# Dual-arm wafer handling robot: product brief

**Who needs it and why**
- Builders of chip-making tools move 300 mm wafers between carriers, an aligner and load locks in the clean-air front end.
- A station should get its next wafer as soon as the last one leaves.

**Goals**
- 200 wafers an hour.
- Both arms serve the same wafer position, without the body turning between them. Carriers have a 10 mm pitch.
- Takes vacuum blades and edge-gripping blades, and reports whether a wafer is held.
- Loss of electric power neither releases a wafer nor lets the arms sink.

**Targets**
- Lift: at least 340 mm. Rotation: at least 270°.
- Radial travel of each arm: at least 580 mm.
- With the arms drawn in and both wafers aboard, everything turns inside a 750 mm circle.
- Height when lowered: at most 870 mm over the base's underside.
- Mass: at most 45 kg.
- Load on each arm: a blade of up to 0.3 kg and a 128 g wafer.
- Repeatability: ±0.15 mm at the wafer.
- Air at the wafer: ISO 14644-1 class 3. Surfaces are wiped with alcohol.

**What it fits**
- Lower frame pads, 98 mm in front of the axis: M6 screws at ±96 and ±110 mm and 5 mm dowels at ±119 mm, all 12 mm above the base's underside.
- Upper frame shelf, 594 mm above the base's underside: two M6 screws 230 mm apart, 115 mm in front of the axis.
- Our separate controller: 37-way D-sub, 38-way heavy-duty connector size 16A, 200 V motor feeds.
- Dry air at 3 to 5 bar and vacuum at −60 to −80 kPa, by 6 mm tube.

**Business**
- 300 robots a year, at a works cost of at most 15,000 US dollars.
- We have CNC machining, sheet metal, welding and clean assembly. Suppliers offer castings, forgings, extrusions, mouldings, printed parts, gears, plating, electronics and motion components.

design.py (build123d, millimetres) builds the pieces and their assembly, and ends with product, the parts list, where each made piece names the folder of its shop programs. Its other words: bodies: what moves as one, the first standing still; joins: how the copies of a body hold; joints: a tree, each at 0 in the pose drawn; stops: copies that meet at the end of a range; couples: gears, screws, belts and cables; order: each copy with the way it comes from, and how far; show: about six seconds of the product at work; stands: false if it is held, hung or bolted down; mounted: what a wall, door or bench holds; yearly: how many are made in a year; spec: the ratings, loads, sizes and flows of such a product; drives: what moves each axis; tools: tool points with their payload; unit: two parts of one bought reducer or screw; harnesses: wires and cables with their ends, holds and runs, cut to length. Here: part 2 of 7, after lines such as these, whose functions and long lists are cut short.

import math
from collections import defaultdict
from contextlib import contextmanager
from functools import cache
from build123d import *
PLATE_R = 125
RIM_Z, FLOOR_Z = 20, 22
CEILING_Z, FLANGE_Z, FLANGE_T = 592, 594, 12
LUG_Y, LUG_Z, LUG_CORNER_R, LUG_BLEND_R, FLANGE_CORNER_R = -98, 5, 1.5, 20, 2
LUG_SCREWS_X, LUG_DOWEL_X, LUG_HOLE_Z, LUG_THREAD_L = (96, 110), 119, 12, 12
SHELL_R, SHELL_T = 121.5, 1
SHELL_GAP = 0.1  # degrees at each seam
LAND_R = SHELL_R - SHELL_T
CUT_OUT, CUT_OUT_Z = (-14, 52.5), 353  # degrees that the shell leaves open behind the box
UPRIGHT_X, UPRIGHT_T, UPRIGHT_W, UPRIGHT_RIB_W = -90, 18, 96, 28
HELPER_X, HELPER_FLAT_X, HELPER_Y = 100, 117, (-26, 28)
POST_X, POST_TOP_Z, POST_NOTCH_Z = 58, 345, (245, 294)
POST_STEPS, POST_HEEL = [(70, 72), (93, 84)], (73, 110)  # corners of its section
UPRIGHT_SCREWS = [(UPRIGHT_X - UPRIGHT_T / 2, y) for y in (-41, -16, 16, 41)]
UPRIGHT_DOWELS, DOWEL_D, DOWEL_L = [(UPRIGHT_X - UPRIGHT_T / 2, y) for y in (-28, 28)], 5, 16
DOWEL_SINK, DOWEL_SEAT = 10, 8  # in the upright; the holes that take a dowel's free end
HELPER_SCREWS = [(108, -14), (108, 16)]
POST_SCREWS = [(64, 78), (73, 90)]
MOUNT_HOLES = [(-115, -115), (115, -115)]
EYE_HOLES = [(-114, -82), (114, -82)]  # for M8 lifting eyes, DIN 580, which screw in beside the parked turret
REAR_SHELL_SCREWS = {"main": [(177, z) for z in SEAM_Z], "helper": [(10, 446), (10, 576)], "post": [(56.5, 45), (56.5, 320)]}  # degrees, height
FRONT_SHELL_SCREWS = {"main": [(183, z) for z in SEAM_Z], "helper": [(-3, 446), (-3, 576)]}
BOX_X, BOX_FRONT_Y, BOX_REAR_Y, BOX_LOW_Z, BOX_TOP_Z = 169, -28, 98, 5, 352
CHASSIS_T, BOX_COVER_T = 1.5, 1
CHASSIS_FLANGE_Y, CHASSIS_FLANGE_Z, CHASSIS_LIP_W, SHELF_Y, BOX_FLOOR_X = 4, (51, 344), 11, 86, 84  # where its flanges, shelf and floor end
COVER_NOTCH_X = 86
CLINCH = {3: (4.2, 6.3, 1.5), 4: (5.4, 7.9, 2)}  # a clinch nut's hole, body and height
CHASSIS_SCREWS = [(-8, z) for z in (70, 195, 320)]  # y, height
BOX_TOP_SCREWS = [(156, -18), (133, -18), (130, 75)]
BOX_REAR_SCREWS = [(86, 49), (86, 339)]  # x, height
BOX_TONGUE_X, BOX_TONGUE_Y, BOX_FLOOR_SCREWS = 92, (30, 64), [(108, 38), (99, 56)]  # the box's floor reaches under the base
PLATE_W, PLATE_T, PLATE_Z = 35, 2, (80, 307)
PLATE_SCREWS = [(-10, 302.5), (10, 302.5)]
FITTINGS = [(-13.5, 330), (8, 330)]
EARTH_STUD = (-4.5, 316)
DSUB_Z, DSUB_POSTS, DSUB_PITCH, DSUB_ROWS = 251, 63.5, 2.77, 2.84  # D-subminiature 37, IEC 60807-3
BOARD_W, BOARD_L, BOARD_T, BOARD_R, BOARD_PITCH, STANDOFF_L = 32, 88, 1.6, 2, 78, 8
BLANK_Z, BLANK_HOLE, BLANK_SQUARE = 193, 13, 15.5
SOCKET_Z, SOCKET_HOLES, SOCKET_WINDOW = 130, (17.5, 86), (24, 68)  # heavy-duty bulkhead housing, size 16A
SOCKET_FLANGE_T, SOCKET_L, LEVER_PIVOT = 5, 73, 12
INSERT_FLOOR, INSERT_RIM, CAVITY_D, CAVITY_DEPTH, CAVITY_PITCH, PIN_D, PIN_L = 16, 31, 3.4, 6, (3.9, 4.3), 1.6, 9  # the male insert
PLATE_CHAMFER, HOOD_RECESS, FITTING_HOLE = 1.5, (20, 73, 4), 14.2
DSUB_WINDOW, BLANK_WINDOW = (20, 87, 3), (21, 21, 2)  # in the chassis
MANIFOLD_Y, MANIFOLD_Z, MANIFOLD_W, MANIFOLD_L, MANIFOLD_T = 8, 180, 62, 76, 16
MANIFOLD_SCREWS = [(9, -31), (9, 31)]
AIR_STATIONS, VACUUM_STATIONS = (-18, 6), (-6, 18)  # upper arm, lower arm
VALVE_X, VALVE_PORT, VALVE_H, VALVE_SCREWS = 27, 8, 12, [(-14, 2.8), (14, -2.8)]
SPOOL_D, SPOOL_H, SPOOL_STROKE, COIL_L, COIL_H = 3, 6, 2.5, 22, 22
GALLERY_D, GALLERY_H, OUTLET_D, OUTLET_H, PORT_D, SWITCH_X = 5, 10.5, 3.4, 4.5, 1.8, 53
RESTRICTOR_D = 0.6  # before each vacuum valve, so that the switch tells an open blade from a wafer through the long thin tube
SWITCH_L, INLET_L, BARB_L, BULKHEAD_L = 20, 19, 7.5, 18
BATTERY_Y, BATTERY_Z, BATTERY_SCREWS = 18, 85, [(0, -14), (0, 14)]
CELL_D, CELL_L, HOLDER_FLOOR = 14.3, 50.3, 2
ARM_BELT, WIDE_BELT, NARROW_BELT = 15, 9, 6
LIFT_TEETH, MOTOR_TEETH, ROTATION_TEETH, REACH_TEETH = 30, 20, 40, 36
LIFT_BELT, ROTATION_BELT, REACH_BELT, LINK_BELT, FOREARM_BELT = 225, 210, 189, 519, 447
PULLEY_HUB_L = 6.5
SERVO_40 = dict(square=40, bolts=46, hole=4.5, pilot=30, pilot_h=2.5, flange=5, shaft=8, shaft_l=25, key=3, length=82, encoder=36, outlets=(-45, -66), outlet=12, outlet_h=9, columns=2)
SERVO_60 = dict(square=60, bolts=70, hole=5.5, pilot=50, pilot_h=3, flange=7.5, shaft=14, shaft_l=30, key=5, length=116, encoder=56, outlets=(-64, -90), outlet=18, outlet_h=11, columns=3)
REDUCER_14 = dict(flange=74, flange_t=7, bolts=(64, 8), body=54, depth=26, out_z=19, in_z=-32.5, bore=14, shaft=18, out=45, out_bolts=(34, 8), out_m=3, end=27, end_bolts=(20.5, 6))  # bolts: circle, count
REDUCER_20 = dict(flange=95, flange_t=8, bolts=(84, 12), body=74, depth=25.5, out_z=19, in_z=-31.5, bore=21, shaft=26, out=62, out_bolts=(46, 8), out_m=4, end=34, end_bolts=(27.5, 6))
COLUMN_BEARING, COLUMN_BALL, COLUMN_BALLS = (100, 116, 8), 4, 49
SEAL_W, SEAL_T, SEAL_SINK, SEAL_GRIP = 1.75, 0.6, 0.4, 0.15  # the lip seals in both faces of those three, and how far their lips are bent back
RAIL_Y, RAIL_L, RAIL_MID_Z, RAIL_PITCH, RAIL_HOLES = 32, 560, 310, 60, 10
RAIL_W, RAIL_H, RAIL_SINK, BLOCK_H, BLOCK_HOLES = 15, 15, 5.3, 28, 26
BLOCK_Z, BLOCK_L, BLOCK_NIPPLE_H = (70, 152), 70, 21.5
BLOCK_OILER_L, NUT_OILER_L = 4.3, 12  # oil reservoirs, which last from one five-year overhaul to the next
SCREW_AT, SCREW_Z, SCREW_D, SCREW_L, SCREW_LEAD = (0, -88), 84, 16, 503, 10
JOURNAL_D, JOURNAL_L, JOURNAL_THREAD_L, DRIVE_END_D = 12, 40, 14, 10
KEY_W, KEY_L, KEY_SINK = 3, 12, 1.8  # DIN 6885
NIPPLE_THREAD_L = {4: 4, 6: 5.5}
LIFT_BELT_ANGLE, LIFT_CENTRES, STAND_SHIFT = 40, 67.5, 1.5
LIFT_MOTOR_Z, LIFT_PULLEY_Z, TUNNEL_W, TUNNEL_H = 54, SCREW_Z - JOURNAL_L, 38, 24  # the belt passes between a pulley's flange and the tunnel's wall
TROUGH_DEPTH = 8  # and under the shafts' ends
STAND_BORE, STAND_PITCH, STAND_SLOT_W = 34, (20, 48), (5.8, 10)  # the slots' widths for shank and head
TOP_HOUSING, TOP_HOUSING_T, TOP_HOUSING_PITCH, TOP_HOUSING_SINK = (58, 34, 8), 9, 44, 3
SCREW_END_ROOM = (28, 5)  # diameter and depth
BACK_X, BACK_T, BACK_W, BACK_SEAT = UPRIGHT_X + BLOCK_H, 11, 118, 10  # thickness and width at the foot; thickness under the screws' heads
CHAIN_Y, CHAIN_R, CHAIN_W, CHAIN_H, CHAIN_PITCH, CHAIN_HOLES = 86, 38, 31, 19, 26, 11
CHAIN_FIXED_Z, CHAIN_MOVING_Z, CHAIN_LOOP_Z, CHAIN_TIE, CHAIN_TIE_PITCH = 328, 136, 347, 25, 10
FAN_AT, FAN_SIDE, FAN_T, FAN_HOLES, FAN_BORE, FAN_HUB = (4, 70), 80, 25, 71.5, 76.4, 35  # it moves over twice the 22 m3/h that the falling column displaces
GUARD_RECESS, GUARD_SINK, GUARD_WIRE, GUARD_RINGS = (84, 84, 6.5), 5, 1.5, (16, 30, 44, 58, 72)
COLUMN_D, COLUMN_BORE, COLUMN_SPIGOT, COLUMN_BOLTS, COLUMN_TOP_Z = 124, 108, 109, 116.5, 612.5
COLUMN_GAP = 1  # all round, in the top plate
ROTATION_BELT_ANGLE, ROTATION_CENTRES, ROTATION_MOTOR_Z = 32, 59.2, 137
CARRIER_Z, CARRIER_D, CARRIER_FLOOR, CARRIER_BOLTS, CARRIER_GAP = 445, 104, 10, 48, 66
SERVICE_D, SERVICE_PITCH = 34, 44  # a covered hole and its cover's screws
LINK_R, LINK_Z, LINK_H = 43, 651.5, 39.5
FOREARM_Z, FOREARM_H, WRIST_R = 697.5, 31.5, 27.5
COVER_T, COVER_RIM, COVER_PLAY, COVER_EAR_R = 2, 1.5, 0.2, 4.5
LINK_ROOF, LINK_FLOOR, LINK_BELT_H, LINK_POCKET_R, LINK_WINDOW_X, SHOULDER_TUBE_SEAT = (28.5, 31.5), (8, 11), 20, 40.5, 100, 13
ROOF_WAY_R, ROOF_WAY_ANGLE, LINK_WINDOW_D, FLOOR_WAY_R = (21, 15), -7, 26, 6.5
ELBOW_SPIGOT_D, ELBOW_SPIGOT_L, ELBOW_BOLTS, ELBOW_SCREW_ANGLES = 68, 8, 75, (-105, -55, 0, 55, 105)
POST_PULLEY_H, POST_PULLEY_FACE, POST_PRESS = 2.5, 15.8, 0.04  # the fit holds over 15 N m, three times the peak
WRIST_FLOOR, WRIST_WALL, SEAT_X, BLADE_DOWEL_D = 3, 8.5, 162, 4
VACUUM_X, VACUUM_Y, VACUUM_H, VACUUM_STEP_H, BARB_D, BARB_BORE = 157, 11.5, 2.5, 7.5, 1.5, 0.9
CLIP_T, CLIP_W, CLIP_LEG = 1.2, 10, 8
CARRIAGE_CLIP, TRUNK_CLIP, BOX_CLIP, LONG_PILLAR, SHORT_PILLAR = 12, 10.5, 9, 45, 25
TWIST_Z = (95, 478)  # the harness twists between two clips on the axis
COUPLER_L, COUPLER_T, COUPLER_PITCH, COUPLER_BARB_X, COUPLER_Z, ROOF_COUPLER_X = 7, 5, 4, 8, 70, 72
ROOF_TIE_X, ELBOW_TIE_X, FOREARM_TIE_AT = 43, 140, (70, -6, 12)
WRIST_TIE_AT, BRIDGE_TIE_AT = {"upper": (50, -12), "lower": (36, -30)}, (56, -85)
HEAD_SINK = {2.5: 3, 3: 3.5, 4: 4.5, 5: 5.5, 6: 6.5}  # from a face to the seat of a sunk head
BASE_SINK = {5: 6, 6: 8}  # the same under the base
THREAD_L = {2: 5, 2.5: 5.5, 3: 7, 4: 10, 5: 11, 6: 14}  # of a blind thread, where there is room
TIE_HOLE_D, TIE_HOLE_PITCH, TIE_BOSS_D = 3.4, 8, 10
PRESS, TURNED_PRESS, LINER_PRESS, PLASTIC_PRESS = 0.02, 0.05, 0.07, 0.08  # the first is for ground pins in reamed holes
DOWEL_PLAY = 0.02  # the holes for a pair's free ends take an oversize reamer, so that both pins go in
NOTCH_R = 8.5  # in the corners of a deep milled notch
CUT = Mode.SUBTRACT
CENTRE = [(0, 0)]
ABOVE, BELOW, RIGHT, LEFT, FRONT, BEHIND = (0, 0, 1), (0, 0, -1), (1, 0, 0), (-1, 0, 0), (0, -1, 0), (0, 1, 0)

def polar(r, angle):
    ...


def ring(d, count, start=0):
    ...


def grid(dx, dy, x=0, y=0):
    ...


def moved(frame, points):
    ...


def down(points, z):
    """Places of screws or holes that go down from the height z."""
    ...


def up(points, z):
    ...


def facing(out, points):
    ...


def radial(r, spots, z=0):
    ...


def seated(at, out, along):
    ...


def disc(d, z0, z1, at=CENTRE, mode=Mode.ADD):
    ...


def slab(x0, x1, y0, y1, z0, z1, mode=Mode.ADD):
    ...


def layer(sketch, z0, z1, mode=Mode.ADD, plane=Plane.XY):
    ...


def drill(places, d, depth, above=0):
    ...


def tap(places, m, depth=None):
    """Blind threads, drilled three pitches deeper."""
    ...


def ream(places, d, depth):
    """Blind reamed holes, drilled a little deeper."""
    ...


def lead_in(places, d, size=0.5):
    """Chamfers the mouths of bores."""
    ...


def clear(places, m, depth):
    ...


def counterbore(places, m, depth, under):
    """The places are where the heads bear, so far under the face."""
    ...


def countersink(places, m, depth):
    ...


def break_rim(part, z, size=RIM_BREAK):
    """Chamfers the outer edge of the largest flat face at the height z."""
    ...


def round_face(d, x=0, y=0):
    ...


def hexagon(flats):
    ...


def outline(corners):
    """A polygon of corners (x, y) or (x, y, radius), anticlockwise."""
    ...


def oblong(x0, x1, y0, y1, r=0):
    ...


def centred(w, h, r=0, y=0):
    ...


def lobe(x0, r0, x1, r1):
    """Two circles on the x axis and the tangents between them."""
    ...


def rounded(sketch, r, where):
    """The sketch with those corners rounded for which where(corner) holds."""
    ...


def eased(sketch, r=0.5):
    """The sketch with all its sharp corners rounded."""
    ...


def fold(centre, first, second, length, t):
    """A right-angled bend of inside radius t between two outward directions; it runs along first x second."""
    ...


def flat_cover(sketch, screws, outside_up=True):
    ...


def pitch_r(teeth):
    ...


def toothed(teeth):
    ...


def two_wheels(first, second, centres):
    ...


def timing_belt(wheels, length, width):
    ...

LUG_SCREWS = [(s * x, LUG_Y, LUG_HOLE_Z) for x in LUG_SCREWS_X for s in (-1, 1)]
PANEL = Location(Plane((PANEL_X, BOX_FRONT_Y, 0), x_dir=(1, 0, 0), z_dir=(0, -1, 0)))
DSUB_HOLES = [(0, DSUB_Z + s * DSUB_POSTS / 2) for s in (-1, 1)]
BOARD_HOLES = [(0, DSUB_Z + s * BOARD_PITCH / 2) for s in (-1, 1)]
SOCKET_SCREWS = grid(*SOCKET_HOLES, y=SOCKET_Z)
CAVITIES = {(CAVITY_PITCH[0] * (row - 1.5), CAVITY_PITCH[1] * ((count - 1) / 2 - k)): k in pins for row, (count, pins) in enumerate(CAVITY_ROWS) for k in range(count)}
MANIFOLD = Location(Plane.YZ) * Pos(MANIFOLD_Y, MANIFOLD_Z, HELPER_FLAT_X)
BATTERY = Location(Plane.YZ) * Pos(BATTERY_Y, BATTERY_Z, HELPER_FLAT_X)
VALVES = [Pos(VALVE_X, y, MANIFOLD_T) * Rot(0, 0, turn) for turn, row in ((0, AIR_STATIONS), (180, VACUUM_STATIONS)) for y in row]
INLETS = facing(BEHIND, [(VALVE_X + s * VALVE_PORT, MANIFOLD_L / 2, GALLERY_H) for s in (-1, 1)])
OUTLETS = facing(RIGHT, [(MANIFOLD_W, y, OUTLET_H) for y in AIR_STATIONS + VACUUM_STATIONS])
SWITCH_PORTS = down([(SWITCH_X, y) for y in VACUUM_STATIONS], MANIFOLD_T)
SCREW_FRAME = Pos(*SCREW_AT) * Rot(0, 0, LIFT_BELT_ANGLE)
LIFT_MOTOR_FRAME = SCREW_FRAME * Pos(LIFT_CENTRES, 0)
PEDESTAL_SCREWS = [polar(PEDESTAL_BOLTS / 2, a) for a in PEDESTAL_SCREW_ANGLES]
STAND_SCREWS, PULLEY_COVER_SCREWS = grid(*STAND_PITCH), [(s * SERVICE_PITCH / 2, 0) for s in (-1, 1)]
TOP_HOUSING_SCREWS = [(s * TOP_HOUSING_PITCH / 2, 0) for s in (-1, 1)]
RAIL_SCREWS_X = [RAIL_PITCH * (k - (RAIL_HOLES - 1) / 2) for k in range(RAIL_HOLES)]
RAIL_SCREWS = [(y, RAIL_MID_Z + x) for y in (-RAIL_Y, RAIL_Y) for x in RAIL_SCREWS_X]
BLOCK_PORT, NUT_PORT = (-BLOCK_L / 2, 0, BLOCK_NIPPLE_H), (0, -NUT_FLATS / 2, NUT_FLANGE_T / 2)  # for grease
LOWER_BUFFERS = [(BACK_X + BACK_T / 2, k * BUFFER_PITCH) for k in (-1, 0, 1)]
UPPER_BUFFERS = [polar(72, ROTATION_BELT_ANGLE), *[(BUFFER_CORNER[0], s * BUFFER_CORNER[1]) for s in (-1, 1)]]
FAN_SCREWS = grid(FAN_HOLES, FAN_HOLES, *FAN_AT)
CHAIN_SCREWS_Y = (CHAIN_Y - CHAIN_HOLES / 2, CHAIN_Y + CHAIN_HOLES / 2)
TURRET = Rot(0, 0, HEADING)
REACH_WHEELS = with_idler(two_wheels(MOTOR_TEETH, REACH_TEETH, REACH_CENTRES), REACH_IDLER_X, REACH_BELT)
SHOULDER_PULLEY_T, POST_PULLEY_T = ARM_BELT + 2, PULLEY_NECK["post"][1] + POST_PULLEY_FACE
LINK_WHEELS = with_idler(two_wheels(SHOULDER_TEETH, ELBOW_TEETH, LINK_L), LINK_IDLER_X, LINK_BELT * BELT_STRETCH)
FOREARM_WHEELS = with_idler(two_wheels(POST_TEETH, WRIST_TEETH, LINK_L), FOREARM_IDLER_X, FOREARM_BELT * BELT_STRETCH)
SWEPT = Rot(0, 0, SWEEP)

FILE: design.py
ELBOW_BEARING_H = LINK_Z + LINK_H - ELBOW_SPIGOT_L - FOREARM_Z  # from the forearm's underside
POST_NECK_H = FOREARM_Z + POST_PULLEY_H - LINK_Z - LINK_FLOOR[1]  # from the post's seat
POST_BUSH_L = POST_NECK_H + POST_PULLEY_T + LINK_FLOOR[1] - LINK_FLOOR[0]
TIE_MOUNTS = {  # by the piece that they are screwed to; x runs along the bundle
    "Base plate": {"fan": seated((66, 53, FLOOR_Z), ABOVE, RIGHT)},
    "Corner post": {"chain foot": seated((POST_X, CHAIN_Y, CHAIN_FIXED_Z - CHAIN_TIE), LEFT, ABOVE)},
    "Helper upright": {"riser": seated((108.5, HELPER_Y[1], 190), BEHIND, ABOVE), "fan riser": seated((108.5, HELPER_Y[1], 70), BEHIND, ABOVE),
                       "lift power": seated((HELPER_X, 16, 118), LEFT, BEHIND),
                       "socket": seated((HELPER_FLAT_X, 10, 128), RIGHT, BEHIND), "earth": seated((HELPER_FLAT_X, 12, 250), RIGHT, ABOVE)},
    "Forearm": {"forearm": seated(FOREARM_TIE_AT, ABOVE, RIGHT)},
    "Upper wrist block": {"upper wrist": seated((*WRIST_TIE_AT["upper"], WRIST_FLOOR + 1), ABOVE, BEHIND),
                          "bridge": SWEPT * seated((*BRIDGE_TIE_AT, WRIST_FLOOR + 1), ABOVE, BEHIND)},
    "Lower wrist block": {"lower wrist": seated((*WRIST_TIE_AT["lower"], WRIST_FLOOR + 1), ABOVE, (1, -1, 0))},
    "Valve manifold": {"under valves": MANIFOLD * seated((45, -MANIFOLD_L / 2, 10), FRONT, ABOVE)},
}
PILLARS = {  # each carries a P-clip, whose loop lies toward -x
    "carriage": seated((BACK_X + BACK_SEAT, RAIL_Y, BLOCK_Z[0] + 6), RIGHT, ABOVE),
    "lower": seated((BACK_X + BACK_SEAT, -TRUNK_CLIP / 2 - CLIP_LEG, TWIST_Z[0]), RIGHT, FRONT),
    "upper": seated((TRUNK_CLIP / 2 + CLIP_LEG, CARRIER_GAP / 2, TWIST_Z[1]), FRONT, RIGHT),
    "box": seated((55, MANIFOLD_L / 2, MANIFOLD_T / 2), BEHIND, LEFT),
}
EARTH_POINTS = {  # on bare metal; the wire leaves along x
    "frame": seated((HELPER_FLAT_X, 16, 290), RIGHT, BELOW),
    "carriage": seated((BACK_X + BACK_SEAT, 0, 107), RIGHT, BELOW),
    "column": seated((BACK_X + BACK_SEAT, 0, 127), RIGHT, (0, 0.4, -1)),
    "turret": TURRET * seated((-44, -8, CARRIER_Z + CARRIER_FLOOR), ABOVE, BEHIND),
}
ROOF_WAY = Rot(0, 0, ROOF_WAY_ANGLE)
CARRIAGE_COUPLER, ROOF_COUPLER = seated((BACK_X + BACK_SEAT, 0, COUPLER_Z), RIGHT, FRONT), ROOF_WAY * Pos(ROOF_COUPLER_X, 0, LINK_ROOF[1])  # x runs toward the wrists


def coupler_ways(count):
    return [COUPLER_PITCH * (k - (count - 1) / 2) for k in range(count)]


def coupler_screws(count):
    return [(0, s * (coupler_ways(count)[-1] + 5)) for s in (-1, 1)]


def tie_holes(x):
    """A cable tie goes round the bridge between them."""
    return [(x, s * TIE_HOLE_PITCH / 2) for s in (-1, 1)]


def tie_bosses(piece, floor):
    for seat in TIE_MOUNTS[piece].values():
        x, y, z = seat.position
        disc(TIE_BOSS_D, floor, z, [(x, y)])
        if z > 2 * THREAD_L[2.5]:
            tap([seat], 2.5)
        else:
            drill([seat], 2.5, z)


def tap_for_ties(piece, place):
    tap([place.inverse() * seat for seat in TIE_MOUNTS[piece].values()], 2.5, 5)


# ======== Frame and shell

def pulley_cover_shape():
    ear = PULLEY_COVER_SCREWS[1][0]
    return rounded(round_face(SERVICE_D + 2 * COVER_RIM) + lobe(-ear, COVER_EAR_R, ear, COVER_EAR_R), 3, lambda v: abs(abs(v.Y) - COVER_EAR_R) < 1e-3 and abs(v.X) < ear - 1)


def make_base_plate():
    lugs = round_face(2 * PLATE_R) + outline([(-PLATE_R, LUG_Y, LUG_CORNER_R), (PLATE_R, LUG_Y, LUG_CORNER_R), (PLATE_R, 0), (-PLATE_R, 0)])
    lugs = rounded(lugs, LUG_BLEND_R, lambda v: abs(v.Y - LUG_Y) < 1e-3 and abs(v.X) < LUG_SCREWS_X[0])
    with BuildPart() as base:
        disc(2 * PLATE_R, 0, LUG_Z)
        break_rim(base, 0)
        layer(lugs, LUG_Z, RIM_Z)
        break_rim(base, RIM_Z)
        disc(2 * LAND_R, RIM_Z, FLOOR_Z)  # land that the shell closes round
        tap(facing(FRONT, LUG_SCREWS), 6, LUG_THREAD_L)
        ream(facing(FRONT, [(s * LUG_DOWEL_X, LUG_Y, LUG_HOLE_Z) for s in (-1, 1)]), DOWEL_D, DOWEL_SEAT)
        counterbore(up(UPRIGHT_SCREWS + HELPER_SCREWS, BASE_SINK[6]), 6, FLOOR_Z, BASE_SINK[6])
        ream(down(UPRIGHT_DOWELS, FLOOR_Z), DOWEL_D + DOWEL_PLAY, DOWEL_SEAT)
        counterbore(up(POST_SCREWS + moved(SCREW_FRAME, PEDESTAL_SCREWS), BASE_SINK[5]), 5, FLOOR_Z, BASE_SINK[5])
        for x, y in STAND_SCREWS:  # slots in which the lift motor slides to tighten its belt
            for width, depth in zip(STAND_SLOT_W, (FLOOR_Z, BASE_SINK[5])):
                layer(LIFT_MOTOR_FRAME * Pos(x, y) * lobe(-STAND_SHIFT, width / 2, STAND_SHIFT, width / 2), 0, depth, CUT)
        disc(SERVICE_D, 0, FLOOR_Z, [SCREW_AT], CUT)  # way in for the screw's lock nut and pulley
        layer(SCREW_FRAME * lobe(0, TUNNEL_W / 2, LIFT_CENTRES, TUNNEL_W / 2), FLOOR_Z - TROUGH_DEPTH, FLOOR_Z, CUT)  # the belt's way onto its pulleys
        layer(Pos(*SCREW_AT) * pulley_cover_shape(), 0, COVER_T, CUT)
        tap(up(moved(Pos(*SCREW_AT), PULLEY_COVER_SCREWS), COVER_T), 2.5)
        disc(FAN_BORE, 0, FLOOR_Z, [FAN_AT], CUT)  # the fan's outlet
        layer(Pos(*FAN_AT) * centred(*GUARD_RECESS), 0, GUARD_SINK, CUT)
        disc(4, 0, FLOOR_Z, FAN_SCREWS, CUT)
        tap(down(LOWER_BUFFERS, FLOOR_Z), 4, 12)
        layer(oblong(BOX_TONGUE_X - 1, 2 * PLATE_R, BOX_TONGUE_Y[0] - 1, BOX_TONGUE_Y[1] + 1, 5), 0, BOX_LOW_Z + CHASSIS_T, CUT)  # rebate for the box's floor
        tap(up(BOX_FLOOR_SCREWS, BOX_LOW_Z + CHASSIS_T), 3, 7.5)
        tap_for_ties("Base plate", Location())
    return base.part


def make_pulley_cover():
    return flat_cover(pulley_cover_shape(), PULLEY_COVER_SCREWS, outside_up=False)


def make_top_plate():
    low = CEILING_Z - FLANGE_Z
    with BuildPart() as plate:
        layer(round_face(2 * PLATE_R) + outline([(-PLATE_R, -PLATE_R, FLANGE_CORNER_R), (PLATE_R, -PLATE_R, FLANGE_CORNER_R), (PLATE_R, 0), (-PLATE_R, 0)]), 0, FLANGE_T)
        break_rim(plate, 0)
        break_rim(plate, FLANGE_T)
        disc(2 * LAND_R, low, 0)
        disc(COLUMN_D + 2 * COLUMN_GAP, low, FLANGE_T, mode=CUT)
        lead_in(up(CENTRE, low) + down(CENTRE, FLANGE_T), COLUMN_D + 2 * COLUMN_GAP)
        counterbore(down(UPRIGHT_SCREWS + HELPER_SCREWS, FLANGE_T - HEAD_SINK[6]), 6, FLANGE_T, HEAD_SINK[6])
        ream(up(UPRIGHT_DOWELS, low), DOWEL_D + DOWEL_PLAY, DOWEL_SEAT)
        drill(down(MOUNT_HOLES, FLANGE_T), 6, FLANGE_T)
        drill(down(EYE_HOLES, FLANGE_T), 8, FLANGE_T - low)
        layer(Pos(*SCREW_AT) * centred(*[size + 1 for size in TOP_HOUSING]), low, low + TOP_HOUSING_SINK, CUT)
        drill(up([SCREW_AT], low + TOP_HOUSING_SINK), *SCREW_END_ROOM)  # room for the ball screw's end and its floating bearing
        tap(up(moved(Pos(*SCREW_AT), TOP_HOUSING_SCREWS), low + TOP_HOUSING_SINK), 4, 7)
        tap(up(UPPER_BUFFERS, low), 4, 9)
    return plate.part


def main_upright_profile():
    """A tee, whose rib lies under the shell's seam; it has 1 of stock on the rails' seats."""
    back, shoulder = UPRIGHT_X - UPRIGHT_T, RAIL_Y - RAIL_W / 2
    half = [(UPRIGHT_X + 2, shoulder + 1), (UPRIGHT_X + 1, shoulder + 2), (UPRIGHT_X + 1, UPRIGHT_W / 2), (back, UPRIGHT_W / 2, 2), (back, UPRIGHT_RIB_W / 2, 4), (-PLATE_R, UPRIGHT_RIB_W / 2)]
    return eased(outline(half + [(x, -y, *r) for x, y, *r in reversed(half)]) & round_face(2 * LAND_R))


def make_main_upright():
    height = CEILING_Z - FLOOR_Z
    with BuildPart() as upright:
        layer(main_upright_profile(), 0, height)
        for s in (-1, 1):  # the rails' seats, each with a shoulder
            slab(UPRIGHT_X, UPRIGHT_X + 2, s * (RAIL_Y - RAIL_W / 2), s * UPRIGHT_W / 2, 0, height, CUT)
        tap(up(UPRIGHT_SCREWS, 0) + down(UPRIGHT_SCREWS, height), 6)
        ream(up(UPRIGHT_DOWELS, 0) + down(UPRIGHT_DOWELS, height), DOWEL_D - PRESS, DOWEL_SINK + 1)
        tap(facing(RIGHT, [(UPRIGHT_X, y, z - FLOOR_Z) for y, z in RAIL_SCREWS]), 4, 9)
        tap(radial(LAND_R, REAR_SHELL_SCREWS["main"] + FRONT_SHELL_SCREWS["main"], FLOOR_Z), 3)
    return upright.part


def helper_upright_profile():
    return eased(oblong(HELPER_X, PLATE_R, *HELPER_Y, 1.5) & Rot(0, 0, 180) * round_face(2 * LAND_R))


def make_helper_upright():
    height = CEILING_Z - FLOOR_Z
    with BuildPart() as upright:
        layer(helper_upright_profile(), 0, height)
        slab(HELPER_FLAT_X, PLATE_R, *HELPER_Y, 0, CUT_OUT_Z - FLOOR_Z, CUT)  # seat of the box
        tap(up(HELPER_SCREWS, 0) + down(HELPER_SCREWS, height), 6)
        tap(facing(RIGHT, [(HELPER_FLAT_X, y, z - FLOOR_Z) for y, z in CHASSIS_SCREWS]), 4)
        tap([Pos(0, 0, -FLOOR_Z) * MANIFOLD * p for p in down(MANIFOLD_SCREWS, 0)], 4)
        tap([Pos(0, 0, -FLOOR_Z) * BATTERY * p for p in down(BATTERY_SCREWS, 0)], 2.5, 7)
        tap(radial(LAND_R, REAR_SHELL_SCREWS["helper"] + FRONT_SHELL_SCREWS["helper"], FLOOR_Z), 3)
        tap([Pos(0, 0, -FLOOR_Z) * EARTH_POINTS["frame"]], 4)
        tap_for_ties("Helper upright", Pos(0, 0, FLOOR_Z))
    return upright.part


def sector(start, end):
    """What lies outside the land between two angles."""
    fan = [(0, 0)] + [polar(2 * PLATE_R, start + (end - start) * k / 4) for k in range(5)]
    return outline(fan) - round_face(2 * LAND_R)


def corner_post_profile():
    """One face carries the cable chain, one the box's cover, and the round one the shell's edge."""
    rear = BOX_REAR_Y - BOX_COVER_T
    (x0, y0), (x1, y1) = POST_STEPS
    corners = [(POST_X, y0, 2), (x0, y0, 2), (x0, y1, 4), (x1, y1, 2), (x1, rear), (POST_HEEL[0], rear), POST_HEEL, (POST_X, POST_HEEL[1])]
    return eased(outline(corners) - sector(CUT_OUT[1] - 1, 90))


def make_corner_post():
    rear = BOX_REAR_Y - BOX_COVER_T
    with BuildPart() as post:
        layer(corner_post_profile(), 0, POST_TOP_Z - FLOOR_Z)
        layer(oblong(50, rear - 5, *[z - FLOOR_Z for z in POST_NOTCH_Z], NOTCH_R), POST_X, PLATE_R, CUT, Plane.YZ)  # the cables' way into the chain
        tap(up(POST_SCREWS, 0), 5)
        tap(radial(LAND_R, REAR_SHELL_SCREWS["post"], FLOOR_Z), 3)
        tap(facing(BEHIND, [(x, rear, z - FLOOR_Z) for x, z in BOX_REAR_SCREWS]), 3)
        tap(facing(LEFT, [(POST_X, y, CHAIN_FIXED_Z - FLOOR_Z) for y in CHAIN_SCREWS_Y]), 4, 7)
        tap_for_ties("Corner post", Pos(0, 0, FLOOR_Z))
    return post.part


def half_shell(start, screws):
    with BuildPart() as shell:
        layer(sector(start + SHELL_GAP, start + 180 - SHELL_GAP) & round_face(2 * SHELL_R), 0, FLANGE_Z - RIM_Z - 0.3)
        layer(outline([(0, 0), polar(2 * PLATE_R, CUT_OUT[0]), polar(2 * PLATE_R, CUT_OUT[1])]), 0, CUT_OUT_Z - RIM_Z, CUT)
        clear(radial(SHELL_R, sum(screws.values(), []), RIM_Z), 3, 2 * SHELL_T)
    return shell.part


def make_front_shell():
    return half_shell(180, FRONT_SHELL_SCREWS)


def make_rear_shell():
    return half_shell(0, REAR_SHELL_SCREWS)


# ======== Connector box

def make_box_chassis():
    t, front = CHASSIS_T, BOX_FRONT_Y
    left, right, top = HELPER_FLAT_X, BOX_X - BOX_COVER_T, BOX_TOP_Z - BOX_COVER_T
    x0, x1, y, z0, z1 = left + 2 * t, right - 2 * t, front + 2 * t, BOX_LOW_Z + 2 * t, top - 2 * t  # where the bends begin
    (low, high), past_base, rear = CHASSIS_FLANGE_Z, PLATE_R + 1, BOX_REAR_Y - 2 * BOX_COVER_T
    with BuildPart() as chassis:
        slab(x0, x1, front, front + t, z0, z1)  # panel
        slab(x0, x0 + 2.5, front, front + t, z0, low, CUT)
        slab(x0, past_base, front, front + t, z0, RIM_Z + 1, CUT)
        fold((x0, y, low), LEFT, FRONT, high - low, t)  # flange on the helper upright
        slab(left, left + t, y, CHASSIS_FLANGE_Y, low, high)
        fold((x1, y, RIM_Z + 1), FRONT, RIGHT, high - RIM_Z - 1, t)  # flange under the cover
        slab(right - t, right, y, y + CHASSIS_LIP_W, RIM_Z + 1, high)
        fold((x0 + 1, y, z1), ABOVE, FRONT, x1 - x0 - 3, t)  # shelf
        layer(oblong(x0 + 1, x1 - 2, y, SHELF_Y) - round_face(2 * SHELL_R + 2), top - t, top)
        fold((past_base, y, z0), FRONT, BELOW, x1 - past_base, t)  # floor
        floor = outline([(past_base, y), (x1, y), (x1, rear, 2), (BOX_FLOOR_X, rear), (BOX_FLOOR_X, 0), (past_base, 0)]) - round_face(2 * past_base)
        layer(floor + oblong(BOX_TONGUE_X, x1 - 5, *BOX_TONGUE_Y, 4), BOX_LOW_Z, BOX_LOW_Z + t)
        drill(up(BOX_FLOOR_SCREWS, BOX_LOW_Z), 3.8, t)  # wide, for the bends' scatter
        clear(facing(RIGHT, [(left + t, *p) for p in CHASSIS_SCREWS]), 4, t)
        drill(down(BOX_TOP_SCREWS, top), CLINCH[3][0], t)
        for points, d in ((FITTINGS, FITTING_HOLE), ([EARTH_STUD], CLINCH[4][0]), (PLATE_SCREWS + SOCKET_SCREWS, CLINCH[3][0])):
            drill([PANEL * p for p in down(points, 0)], d, t)
        for window in (centred(*DSUB_WINDOW, DSUB_Z), centred(*BLANK_WINDOW, BLANK_Z), centred(*SOCKET_WINDOW, 2, SOCKET_Z)):
            layer(window, -t, 0, CUT, Plane(PANEL))
    return chassis.part


def make_box_cover():
    t = BOX_COVER_T
    x, y, z = BOX_X - 2 * t, BOX_REAR_Y - 2 * t, BOX_TOP_Z - 2 * t  # where the bends begin
    at_shell = math.sqrt(SHELL_R ** 2 - (BOX_REAR_Y - t) ** 2) + 0.5
    with BuildPart() as cover:
        slab(BOX_X - t, BOX_X, BOX_FRONT_Y, y, BOX_LOW_Z, z)  # side
        fold((x, y, BOX_LOW_Z), RIGHT, BEHIND, z - t - BOX_LOW_Z, t)
        slab(at_shell, x, BOX_REAR_Y - t, BOX_REAR_Y, BOX_LOW_Z, z - t)  # back
        slab(at_shell, x - t, BOX_REAR_Y - t, BOX_REAR_Y, z - t, BOX_TOP_Z - t - 0.2)
        slab(at_shell, COVER_NOTCH_X, BOX_REAR_Y - t, BOX_REAR_Y, BOX_LOW_Z, RIM_Z + 0.5, CUT)  # notch over the base
        fold((x, BOX_FRONT_Y, z), ABOVE, RIGHT, y - t - BOX_FRONT_Y, t)
        top = outline([(at_shell + 1, BOX_FRONT_Y), (x, BOX_FRONT_Y), (x, y - t), (x - t, y - t), (x - t, BOX_REAR_Y), (at_shell + 1, BOX_REAR_Y)])
        layer(top - round_face(2 * SHELL_R + 1.5), BOX_TOP_Z - t, BOX_TOP_Z)
        clear(down(BOX_TOP_SCREWS, BOX_TOP_Z) + facing(BEHIND, [(a, BOX_REAR_Y, b) for a, b in BOX_REAR_SCREWS]), 3, t)
    return cover.part


def d_shape(grow):
    """The inside of a 37-way D-sub plug's shell, grown all round."""
    w, h, r = 4.2 + grow, 27.7 + grow, 2.5 + grow
    lean = 2 * w * math.tan(math.radians(10))
    return outline([(-w, lean - h, r), (w, -h, r), (w, h, r), (-w, h - lean, r)])


def make_connector_plate():
    with BuildPart() as plate:
        slab(-PLATE_W / 2, PLATE_W / 2, *PLATE_Z, 0, PLATE_T)
        chamfer(plate.edges().filter_by(Axis.Z), PLATE_CHAMFER)
        layer(centred(*HOOD_RECESS, DSUB_Z), PLATE_T / 2, PLATE_T, CUT)  # recess for the mating hood
        layer(Pos(0, DSUB_Z) * d_shape(1), 0, PLATE_T, CUT)
        layer(centred(*SOCKET_WINDOW, 2, SOCKET_Z), 0, PLATE_T, CUT)
        disc(BLANK_HOLE, 0, PLATE_T, [(0, BLANK_Z)], CUT)
        disc(2.5, 0, PLATE_T, grid(BLANK_SQUARE, BLANK_SQUARE, y=BLANK_Z) + BOARD_HOLES, CUT)
        clear(down(PLATE_SCREWS + SOCKET_SCREWS + DSUB_HOLES, PLATE_T), 3, PLATE_T)
    return plate.part


def make_connector_board():
    with BuildPart() as board:
        layer(centred(BOARD_W, BOARD_L, BOARD_R), 0, BOARD_T)
        disc(2.7, 0, BOARD_T, ring(BOARD_PITCH, 2, 90), CUT)
    return board.part

def make_signal_plug_shell():
    posts = [(0, -DSUB_POSTS / 2), (0, DSUB_POSTS / 2)]
    with BuildPart() as shell:
        layer(centred(12.5, 69.4, 1), -0.8, 0)
        layer(d_shape(0.5), -4.5, 6)
        layer(d_shape(0), -4.5, 6, CUT)
        layer(d_shape(0.3), -3, -1, CUT)
        disc(5, -4.5, 0, posts)
        disc(3, -4.5, 0, posts, CUT)
    return shell.part


def make_signal_plug_insert():
    with BuildPart() as insert:
        layer(d_shape(0), -STANDOFF_L, 0.5)
        layer(d_shape(0.3), -3, -1)  # rim by which the shell holds it
        disc(1, 0.5, 5.5, [(s * DSUB_ROWS / 2, DSUB_PITCH * (k - (count - 1) / 2)) for s, count in ((1, 19), (-1, 18)) for k in range(count)])
    return insert.part


def hexagon_post(m, flats, length, stud, tapped):
    with BuildPart() as post:
        layer(hexagon(flats), 0, length)
        disc(m, -stud, 0)
        drill(down(CENTRE, length), m, tapped)
    return post.part


def make_jack_post():
    return hexagon_post(3, 5, 5, 5, 4)


def make_board_standoff():
    return hexagon_post(2.5, 5, STANDOFF_L, 3, 5.5)


def make_blanking_plug():
    shank = BLANK_HOLE / 2 - 0.05
    with BuildPart() as plug:
        with BuildSketch(Plane.XZ):
            with BuildLine():
                Polyline((8.25, 0.6), (8.25, 0), (shank, 0), (shank, -PLATE_T), (shank + 0.4, -PLATE_T - 0.4), (shank - 0.5, -9.5), (shank - 1.1, -9.5), (shank - 1.1, 0), (0, 0), (0, 1.6))
                TangentArc((0, 1.6), (8.25, 0.6), tangent=(1, 0))
            make_face()
        revolve(axis=Axis.Z)
        layer(centred(20, 1.6) + centred(1.6, 20), -9.5, -0.8, CUT)  # slots between the fingers
    return plug.part


def make_socket_gasket():
    with BuildPart() as gasket:
        layer(centred(30.5, 97.5, 5) - centred(*SOCKET_WINDOW, 2), 0, 1)
        clear(down(grid(*SOCKET_HOLES), 1), 3, 1)
    return gasket.part


def make_socket_housing():
    with BuildPart() as housing:
        layer(centred(29, 96, 4.5), 1, SOCKET_FLANGE_T)
        layer(centred(29, SOCKET_L, 5), SOCKET_FLANGE_T, 24)
        layer(round_face(4, 0, LEVER_PIVOT), -SOCKET_L / 2 - 2, SOCKET_L / 2 + 2, plane=Plane.XZ)  # the lever's pins
        for start in (-SOCKET_L / 2 - 3, SOCKET_L / 2 + 2):
            layer(round_face(7, 0, LEVER_PIVOT), start, start + 1, plane=Plane.XZ)
        layer(centred(*SOCKET_WINDOW, 3), 1, 24, CUT)
        clear(down(grid(*SOCKET_HOLES), SOCKET_FLANGE_T), 3, SOCKET_FLANGE_T)
    return housing.part


def make_socket_earth_bracket():
    """One at each end of the insert: two screws fix it in the housing, and its tongue is the leading earth contact."""
    heads = [(-8, 31), (8, 31)]
    with BuildPart() as bracket:
        layer(centred(*SOCKET_WINDOW, 3) & oblong(-12, 12, 28, 34), 16.5, 18)
        layer(outline([(29, 18), (29.6, 18), (29.6, 29, 1.5), (25, 29, 1.5), (23.4, 24.5), (24, 24.5), (25.4, 28.4, 0.9), (29, 28.4, 0.9)]), -2, 2, plane=Plane.YZ)
        disc(5, 18, 20, heads)
        for head in heads:
            layer(Pos(*head) * Rot(0, 0, 45) * (centred(3, 0.7) + centred(0.7, 3)), 18.8, 20, CUT)
    return bracket.part


def make_socket_insert():
    """Male, as the robot is the load: its pins stand in a shroud, and the live cable ends in sockets."""
    with BuildPart() as insert:
        layer(centred(23, 56, 4), -8, INSERT_RIM)
        layer(centred(20.5, 53.5, 3), INSERT_FLOOR, INSERT_RIM, CUT)
        for s in (-1, 1):
            slab(-5, 5, s * 26, s * SOCKET_WINDOW[1] / 2, 18, INSERT_RIM)  # towers round the earth contacts
            slab(-2.1, 2.1, s * 23, s * 29, 24, INSERT_RIM, CUT)
            slab(-3, 3, s * 28, s * 31.5, 24, INSERT_RIM, CUT)
            slab(-2, 2, s * 29, s * 29.6, 18, 24, CUT)
            slab(4.5, 5.7, s * 24, s * 27, INSERT_FLOOR, INSERT_RIM)  # ribs, by which the plug goes in one way only
            for y, half in ((-16, 2), (0, 4), (16, 2)):
                slab(s * 9.4, s * 10.5, y - half, y + half, INSERT_FLOOR, INSERT_RIM)
        drill(down(CAVITIES, INSERT_FLOOR), CAVITY_D, CAVITY_DEPTH)
    return insert.part


def make_socket_pin():
    """A crimp contact; the insert's floor lies on z = 0."""
    with BuildPart() as pin:
        disc(CAVITY_D, -CAVITY_DEPTH, -CAVITY_DEPTH / 2)
        disc(PIN_D, -CAVITY_DEPTH, PIN_L)
        break_rim(pin, PIN_L)
    return pin.part


def make_socket_lever():
    """About its pivot, which lies along y."""
    inner, t = SOCKET_L / 2 + 0.3, 1.2
    cheek = outline([(-3, -5, 3), (6, -3, 3), (2, 14, 6), (-8, 26), (-16, 26), (-20, 19, 2), (-11, 13, 4)])
    bar = outline([(-16, 24.8), (-8, 24.8), (-8, 26), (-16, 26)])
    grip = outline([(-13, 24.8), (-8, 24.8), (-4, 23.6), (-3.6, 24.8), (-8, 26), (-13, 26)])
    wing = outline([(-18.5, 29.5), (-13, 24.8), (-12.5, 26), (-17.7, 30.4)])
    with BuildPart() as lever:
        for start in (-inner - t, inner):
            layer(cheek - round_face(4.1), start, start + t, plane=Plane.XZ)
        for start in (-inner - 2 * t, inner + t):
            layer(round_face(5, -15, 20), start, start + t, plane=Plane.XZ)  # rivets' heads
        for start in (-inner, inner - 10):
            layer(bar, start, start + 10, plane=Plane.XZ)
        layer(grip, 4 - inner, inner - 4, plane=Plane.XZ)
        layer(wing, -16, 16, plane=Plane.XZ)
        layer(round_face(1.6, -9, 25.7), -26, 26, plane=Plane.XZ)  # stiffening bead
    return lever.part


def make_bulkhead_fitting():
    """Push-in union for 6 mm tube, thread M14 x 1."""
    with BuildPart() as fitting:
        layer(hexagon(17), 0, 4)
        disc(14, -BULKHEAD_L, 10)
        break_rim(fitting, 10, 1)
        disc(6, -BULKHEAD_L, 10, mode=CUT)
        disc(8, 5, 10, mode=CUT)
        disc(9.6, 4.5, 7, mode=CUT)
    return fitting.part


def make_release_collar():
    with BuildPart() as collar:
        disc(14.5, 10.5, 13.5)
        break_rim(collar, 13.5, 0.8)
        disc(8, 5, 10.5)
        disc(9.5, 5, 7)  # claws
        disc(6.1, 5, 13.5, mode=CUT)
    return collar.part


def make_bulkhead_nut():
    return hexagon_nut(14, 17, 4)


def make_valve_manifold():
    """One gallery for air and one for vacuum; each valve feeds an outlet that passes under them."""
    with BuildPart() as manifold:
        slab(0, MANIFOLD_W, -MANIFOLD_L / 2, MANIFOLD_L / 2, 0, MANIFOLD_T)
        chamfer(manifold.edges().filter_by(Axis.Z), 1)
        counterbore(down(MANIFOLD_SCREWS, MANIFOLD_T - HEAD_SINK[4]), 4, MANIFOLD_T, HEAD_SINK[4])
        for inlet, row in zip(INLETS, (AIR_STATIONS, VACUUM_STATIONS)):
            drill([inlet], GALLERY_D, MANIFOLD_L / 2 - min(row) + 1.5)
        tap(INLETS, 6, 7)
        tap(SWITCH_PORTS, 5, 5)
        tap(OUTLETS, 5, 4.5)
        drill(OUTLETS, OUTLET_D, MANIFOLD_W - VALVE_X + 2)
        drill(VALVES + SWITCH_PORTS, PORT_D, MANIFOLD_T - OUTLET_H)
        for row, d in ((VALVES[:2], PORT_D), (VALVES[2:], RESTRICTOR_D)):
            drill([valve * Pos(-VALVE_PORT, 0) for valve in row], d, MANIFOLD_T - GALLERY_H)
        tap([valve * p for valve in VALVES for p in down(VALVE_SCREWS, 0)], 2)
        tap([PILLARS["box"]], 4, 9)
        tap_for_ties("Valve manifold", MANIFOLD)
    return manifold.part


def make_valve():
    """Its gasket lies on z = 0, with the outlet at the origin, the supply toward -x and the vent toward +x."""
    room = VALVE_PORT + SPOOL_D + SPOOL_STROKE
    with BuildPart() as valve:
        layer(centred(36, 10, 1), 0, VALVE_H)
        layer(centred(COIL_L, 10), VALVE_H, COIL_H)
        layer(round_face(SPOOL_D, 0, SPOOL_H), -room, room, CUT, Plane.YZ)
        disc(PORT_D, 0, SPOOL_H, [(0, 0), (-VALVE_PORT, 0)], CUT)
        drill(facing(BEHIND, [(VALVE_PORT, 5, SPOOL_H)]), PORT_D, 5)
        disc(2.2, 0, VALVE_H, VALVE_SCREWS, CUT)
    return valve.part


def make_valve_spool():
    """At rest its neck joins the outlet to the vent; the coil draws it toward -x, which joins the outlet to the supply."""
    end, neck = VALVE_PORT + SPOOL_D, VALVE_PORT + 0.5
    with BuildPart() as spool:
        layer(round_face(1.2, 0, SPOOL_H), -end, end, plane=Plane.YZ)
        for land in ((-end, SPOOL_STROKE - neck), (neck, end + SPOOL_STROKE)):
            layer(round_face(SPOOL_D - 0.02, 0, SPOOL_H), *land, plane=Plane.YZ)
    return spool.part


def make_vacuum_valve_spool():
    """At rest its neck joins the outlet to the supply, so a blade keeps its wafer without power; the coil draws it toward +x, which vents the blade."""
    with BuildPart() as spool:
        add(make_valve_spool())
        mirror(about=Plane.YZ, mode=Mode.REPLACE)
    return spool.part


def make_vacuum_switch():
    with BuildPart() as switch:
        disc(5, -4, 0)
        layer(hexagon(10), 0, 5)
        disc(9.8, 5, SWITCH_L)
        disc(1.5, -4, 3, mode=CUT)
    return switch.part


def make_inlet_fitting():
    """Push-in for 6 mm tube, thread M6."""
    with BuildPart() as fitting:
        disc(6, -5, 0)
        layer(hexagon(12), 0, 4)
        disc(11.8, 4, 16.5)
        disc(10, 16.5, INLET_L)
        disc(6.2, 2, INLET_L, mode=CUT)
        disc(3, -5, 2, mode=CUT)
    return fitting.part


def make_barb_fitting():
    with BuildPart() as fitting:
        disc(5, -3, 0)
        layer(hexagon(7), 0, 3)
        disc(BARB_D, 3, BARB_L)
        disc(BARB_BORE, -3, BARB_L, mode=CUT)
    return fitting.part


def make_battery_holder():
    with BuildPart() as holder:
        layer(centred(17, CELL_L + 7, 1), 0, 14)
        slab(-CELL_D / 2, CELL_D / 2, -CELL_L / 2, CELL_L / 2, HOLDER_FLOOR, 12.5, CUT)
        slab(0.6 - CELL_D / 2, CELL_D / 2 - 0.6, -CELL_L / 2, CELL_L / 2, HOLDER_FLOOR, 14, CUT)  # between the lips
        countersink(down(BATTERY_SCREWS, HOLDER_FLOOR), 2.5, HOLDER_FLOOR)
    return holder.part


def make_encoder_battery():
    with BuildPart() as cell:
        disc(CELL_D, 0, CELL_L - 1.2)
        chamfer(cell.edges().filter_by(GeomType.CIRCLE), 0.4)
        disc(5.1, 0, CELL_L)
    return cell.part


# ======== Motors, reducers, bearings and bought pulleys

def servo_housing(s):
    cover, half = 0.3 * s["encoder"], s["square"] / 2
    with BuildPart() as housing:
        slab(-half, half, -half, half, cover - s["length"], 0)
        chamfer(housing.edges().filter_by(Axis.Z), 0.06 * s["square"])
        disc(2 * s["hole"], -s["length"], -s["flange"], ring(s["bolts"], 4, 45), CUT)  # room for the screws
        layer(centred(s["encoder"], s["encoder"]) & round_face(s["bolts"] - 2 * s["hole"] - 1), -s["length"], cover - s["length"])  # encoder cover
        disc(s["pilot"], 0, s["pilot_h"])
        disc(s["hole"], -s["flange"], 0, ring(s["bolts"], 4, 45), CUT)
        for z, mouth in zip(s["outlets"], ((3 * s["columns"] + 1, 7), (8.2, 5.2))):  # sockets: Micro-Fit for power, DF11 for the encoder
            layer(centred(s["outlet"], s["outlet"], y=half), z - s["outlet_h"] / 2, z + s["outlet_h"] / 2)
            layer(centred(*mouth, y=z), 0, 6, CUT, Plane.XZ.offset(-half - s["outlet"] / 2))
        disc(s["shaft"] + 0.1, -0.8 * s["length"], s["pilot_h"], mode=CUT)
    return housing.part


def servo_shaft(s):
    with BuildPart() as shaft:
        disc(s["shaft"], -0.75 * s["length"], s["shaft_l"])
        break_rim(shaft, s["shaft_l"], 0.4)
        slab(-s["key"] / 2, s["key"] / 2, 0, s["shaft"] / 2 + 0.4 * s["key"], 0.28 * s["shaft_l"], 0.88 * s["shaft_l"])
    return shaft.part


def make_lift_motor():
    return servo_housing(SERVO_60)


def make_lift_motor_shaft():
    return servo_shaft(SERVO_60)


def make_servo_motor():
    return servo_housing(SERVO_40)


def make_servo_motor_shaft():
    return servo_shaft(SERVO_40)


def reducer_housing(s):
    with BuildPart() as housing:
        disc(s["body"], -s["depth"], s["out_z"] - 1)
        chamfer(housing.edges().filter_by(GeomType.CIRCLE), 0.8)
        disc(s["flange"], 0, s["flange_t"])
        disc(3.5, 0, s["flange_t"], ring(*s["bolts"]), CUT)
        disc(s["out"] + 0.9, 2, s["out_z"], mode=CUT)  # the output turns in here on its rollers
        disc(s["shaft"] + 0.9, -s["depth"], 2, mode=CUT)
    return housing.part


def reducer_output(s):
    with BuildPart() as output:
        disc(s["out"], 2.3, s["out_z"])
        chamfer(output.edges().filter_by(GeomType.CIRCLE), 0.2)
        drill(down(ring(*s["out_bolts"]), s["out_z"]), s["out_m"], 1.5 * s["out_m"])
        disc(s["shaft"] + 0.9, 0, s["out_z"], mode=CUT)
    return output.part


def reducer_input(s):
    with BuildPart() as shaft:
        disc(s["shaft"], s["in_z"], s["out_z"] + 1)
        disc(s["end"], s["in_z"], -s["depth"] - 0.4)
        drill(up(ring(*s["end_bolts"]), s["in_z"]), 3, 4.5)
        disc(s["bore"], s["in_z"], s["out_z"] + 1, mode=CUT)
    return shaft.part


def make_rotation_reducer():
    return reducer_housing(REDUCER_20)


def make_rotation_reducer_output():
    return reducer_output(REDUCER_20)


def make_rotation_reducer_input():
    return reducer_input(REDUCER_20)


def make_shoulder_reducer():
    return reducer_housing(REDUCER_14)


def make_shoulder_reducer_output():
    return reducer_output(REDUCER_14)


def make_shoulder_reducer_input():
    return reducer_input(REDUCER_14)


def make_roller_bearing_ring(size, outer, split=False):
    """The row of crossed rollers is one ridge on the inner ring."""
    bore, outside, width, circle, roller = size
    p, h, c = circle / 2, 0.707 * roller, width / 2
    back = outside / 2 if outer else bore / 2
    rebate = [(p - 0.25 + SEAL_W, 0), (p - 0.25 + SEAL_W, SEAL_SINK + SEAL_T), (p + 0.25, SEAL_SINK + SEAL_T)]  # the seal's seat
    track = [*rebate, (p + 0.25, c - h), (p + 0.25 + h, c)] if outer else [(p - 0.25, 0), (p - 0.25, c - h), (p, c - h), (p + h, c)]
    with BuildPart() as race:
        with BuildSketch(Plane.XZ):
            with BuildLine():
                Polyline((back, 0), *track, *[(r, width - z) for r, z in track[-2::-1]], (back, width), close=True)
            make_face()
            chamfer([v for v in vertices() if abs(v.X - back) < 1e-3], 0.05 * width)
            if split:
                with Locations((back, c)):
                    Rectangle(0.8, 0.04 * width, mode=CUT)  # the split
        revolve(axis=Axis.Z)
    return race.part


def make_roller_bearing_seal(size):
    lip = size[3] - 0.5
    return make_washer(lip - 2 * SEAL_GRIP, lip + 2 * SEAL_W, SEAL_T)


def make_column_bearing_seal():
    circle = (COLUMN_BEARING[0] + COLUMN_BEARING[1]) / 2
    return make_washer(circle - 0.6 * COLUMN_BALL - 2 * SEAL_GRIP, circle + 0.6 * COLUMN_BALL + 2 * SEAL_T, SEAL_T)


def make_column_bearing_ring(outer):
    bore, outside, width = COLUMN_BEARING
    p = (bore + outside) / 4
    r0, r1 = (p + 0.3 * COLUMN_BALL, outside / 2) if outer else (bore / 2, p - 0.3 * COLUMN_BALL)
    with BuildPart() as race:
        with BuildSketch(Plane.XZ):
            with Locations(((r0 + r1) / 2, width / 2)):
                Rectangle(r1 - r0, width)
            chamfer(vertices(), 0.04 * width)
            with Locations((p, width / 2)):
                Circle(0.52 * COLUMN_BALL, mode=CUT)
            if outer:
                with Locations((r0, SEAL_SINK + SEAL_T / 2), (r0, width - SEAL_SINK - SEAL_T / 2)):
                    Rectangle(2 * SEAL_T, SEAL_T, mode=CUT)  # the seals' grooves
        revolve(axis=Axis.Z)
    return race.part


def make_column_bearing_balls():
    bore, outside, width = COLUMN_BEARING
    with BuildPart() as balls:
        with BuildSketch(Plane.XZ):
            with Locations(((bore + outside) / 4, width / 2 + 0.2 * COLUMN_BALL)):
                Rectangle(0.35 * COLUMN_BALL, 0.8 * COLUMN_BALL)  # cage
        revolve(axis=Axis.Z)
        with Locations((0, 0, width / 2)), PolarLocations((bore + outside) / 4, COLUMN_BALLS):
            Sphere(COLUMN_BALL / 2)
    return balls.part


def make_ball_bearing_ring(size, outer):
    """Balls and shields go with the outer ring, which runs in the inner ring's groove."""
    bore, outside, width = size
    split = bore + 0.32 * (outside - bore)
    with BuildPart() as race:
        disc(outside if outer else split, 0, width)
        disc(split + 0.1 if outer else bore, 0, width, mode=CUT)
        chamfer([e for e in race.edges().filter_by(GeomType.CIRCLE) if abs(2 * e.radius - split) > 1], 0.2)
        with Locations((0, 0, width / 2)):
            Torus(split / 2, 0.3 if outer else 0.35, mode=Mode.ADD if outer else CUT)
    return race.part


def stock_pulley(teeth, belt, bore, hub, key, set_screw):
    """The hub's end lies on z = 0; the keyway looks along y and the set screw along x."""
    top = PULLEY_HUB_L + belt + 3
    with BuildPart() as pulley:
        disc(hub, 0, PULLEY_HUB_L)
        layer(toothed(teeth), PULLEY_HUB_L + 1, top - 1)
        for z in (PULLEY_HUB_L, top - 1):
            disc(round(2 * pitch_r(teeth) + 3), z, z + 1)
        disc(bore, 0, top, mode=CUT)
        if key:
            slab(-key / 2, key / 2, 0, bore / 2 + 0.46 * key, 0, top, CUT)
        drill(radial(hub / 2, [(0, PULLEY_HUB_L / 2)]), set_screw, hub / 2)
    return pulley.part


def make_lift_motor_pulley():
    return stock_pulley(LIFT_TEETH, WIDE_BELT, SERVO_60["shaft"], 24, SERVO_60["key"], 4)


def make_screw_pulley():
    return stock_pulley(LIFT_TEETH, WIDE_BELT, DRIVE_END_D, 20, KEY_W, 4)


def make_motor_pulley():
    return stock_pulley(MOTOR_TEETH, NARROW_BELT, SERVO_40["shaft"], 16, SERVO_40["key"], 3)


def make_lift_belt():
    return timing_belt(two_wheels(LIFT_TEETH, LIFT_TEETH, LIFT_CENTRES), LIFT_BELT, WIDE_BELT)


def make_rotation_belt():
    return timing_belt(two_wheels(ROTATION_TEETH, MOTOR_TEETH, ROTATION_CENTRES), ROTATION_BELT, NARROW_BELT)


def make_reach_belt():
    return timing_belt(REACH_WHEELS, REACH_BELT, NARROW_BELT)


def make_link_belt():
    return timing_belt(LINK_WHEELS, LINK_BELT, ARM_BELT)


def make_forearm_belt():
    return timing_belt(FOREARM_WHEELS, FOREARM_BELT, ARM_BELT)


# ======== Lift

def rail_section(play):
    w, waist, h = RAIL_W / 2 + play, 5.5 + play, RAIL_H
    side = [(w, -play), (w, 0.45 * h), (waist, 0.58 * h), (waist, 0.68 * h), (w, 0.8 * h), (w, 0.95 * h + play), (w - 0.05 * h, h + play)]
    return outline(side + [(-y, z) for y, z in reversed(side)])


def make_guide_rail():
    with BuildPart() as rail:
        layer(rail_section(0), -RAIL_L / 2, RAIL_L / 2, plane=Plane.YZ)
        holes = down([(x, 0) for x in RAIL_SCREWS_X], RAIL_H)
        drill(holes, 4.5, RAIL_H)
        drill(holes, 7.5, RAIL_SINK)
    return rail.part


def make_guide_block():
    with BuildPart() as block:
        slab(-19.7, 19.7, -17, 17, 4.3, BLOCK_H)
        slab(BLOCK_OILER_L - BLOCK_L / 2, BLOCK_L / 2 - BLOCK_OILER_L, -16.5, 16.5, 4.3, BLOCK_H - 1)  # end caps
        slab(-BLOCK_L / 2, BLOCK_L / 2, -16, 16, 4.3, BLOCK_H - 1.5)  # oil reservoirs with wipers
        layer(rail_section(0.05), -BLOCK_L, BLOCK_L, CUT, Plane.YZ)
        drill(down(grid(BLOCK_HOLES, BLOCK_HOLES), BLOCK_H), 4, 5)
        tap(facing(LEFT, [BLOCK_PORT]), 4, NIPPLE_THREAD_L[4] + 2)
    return block.part
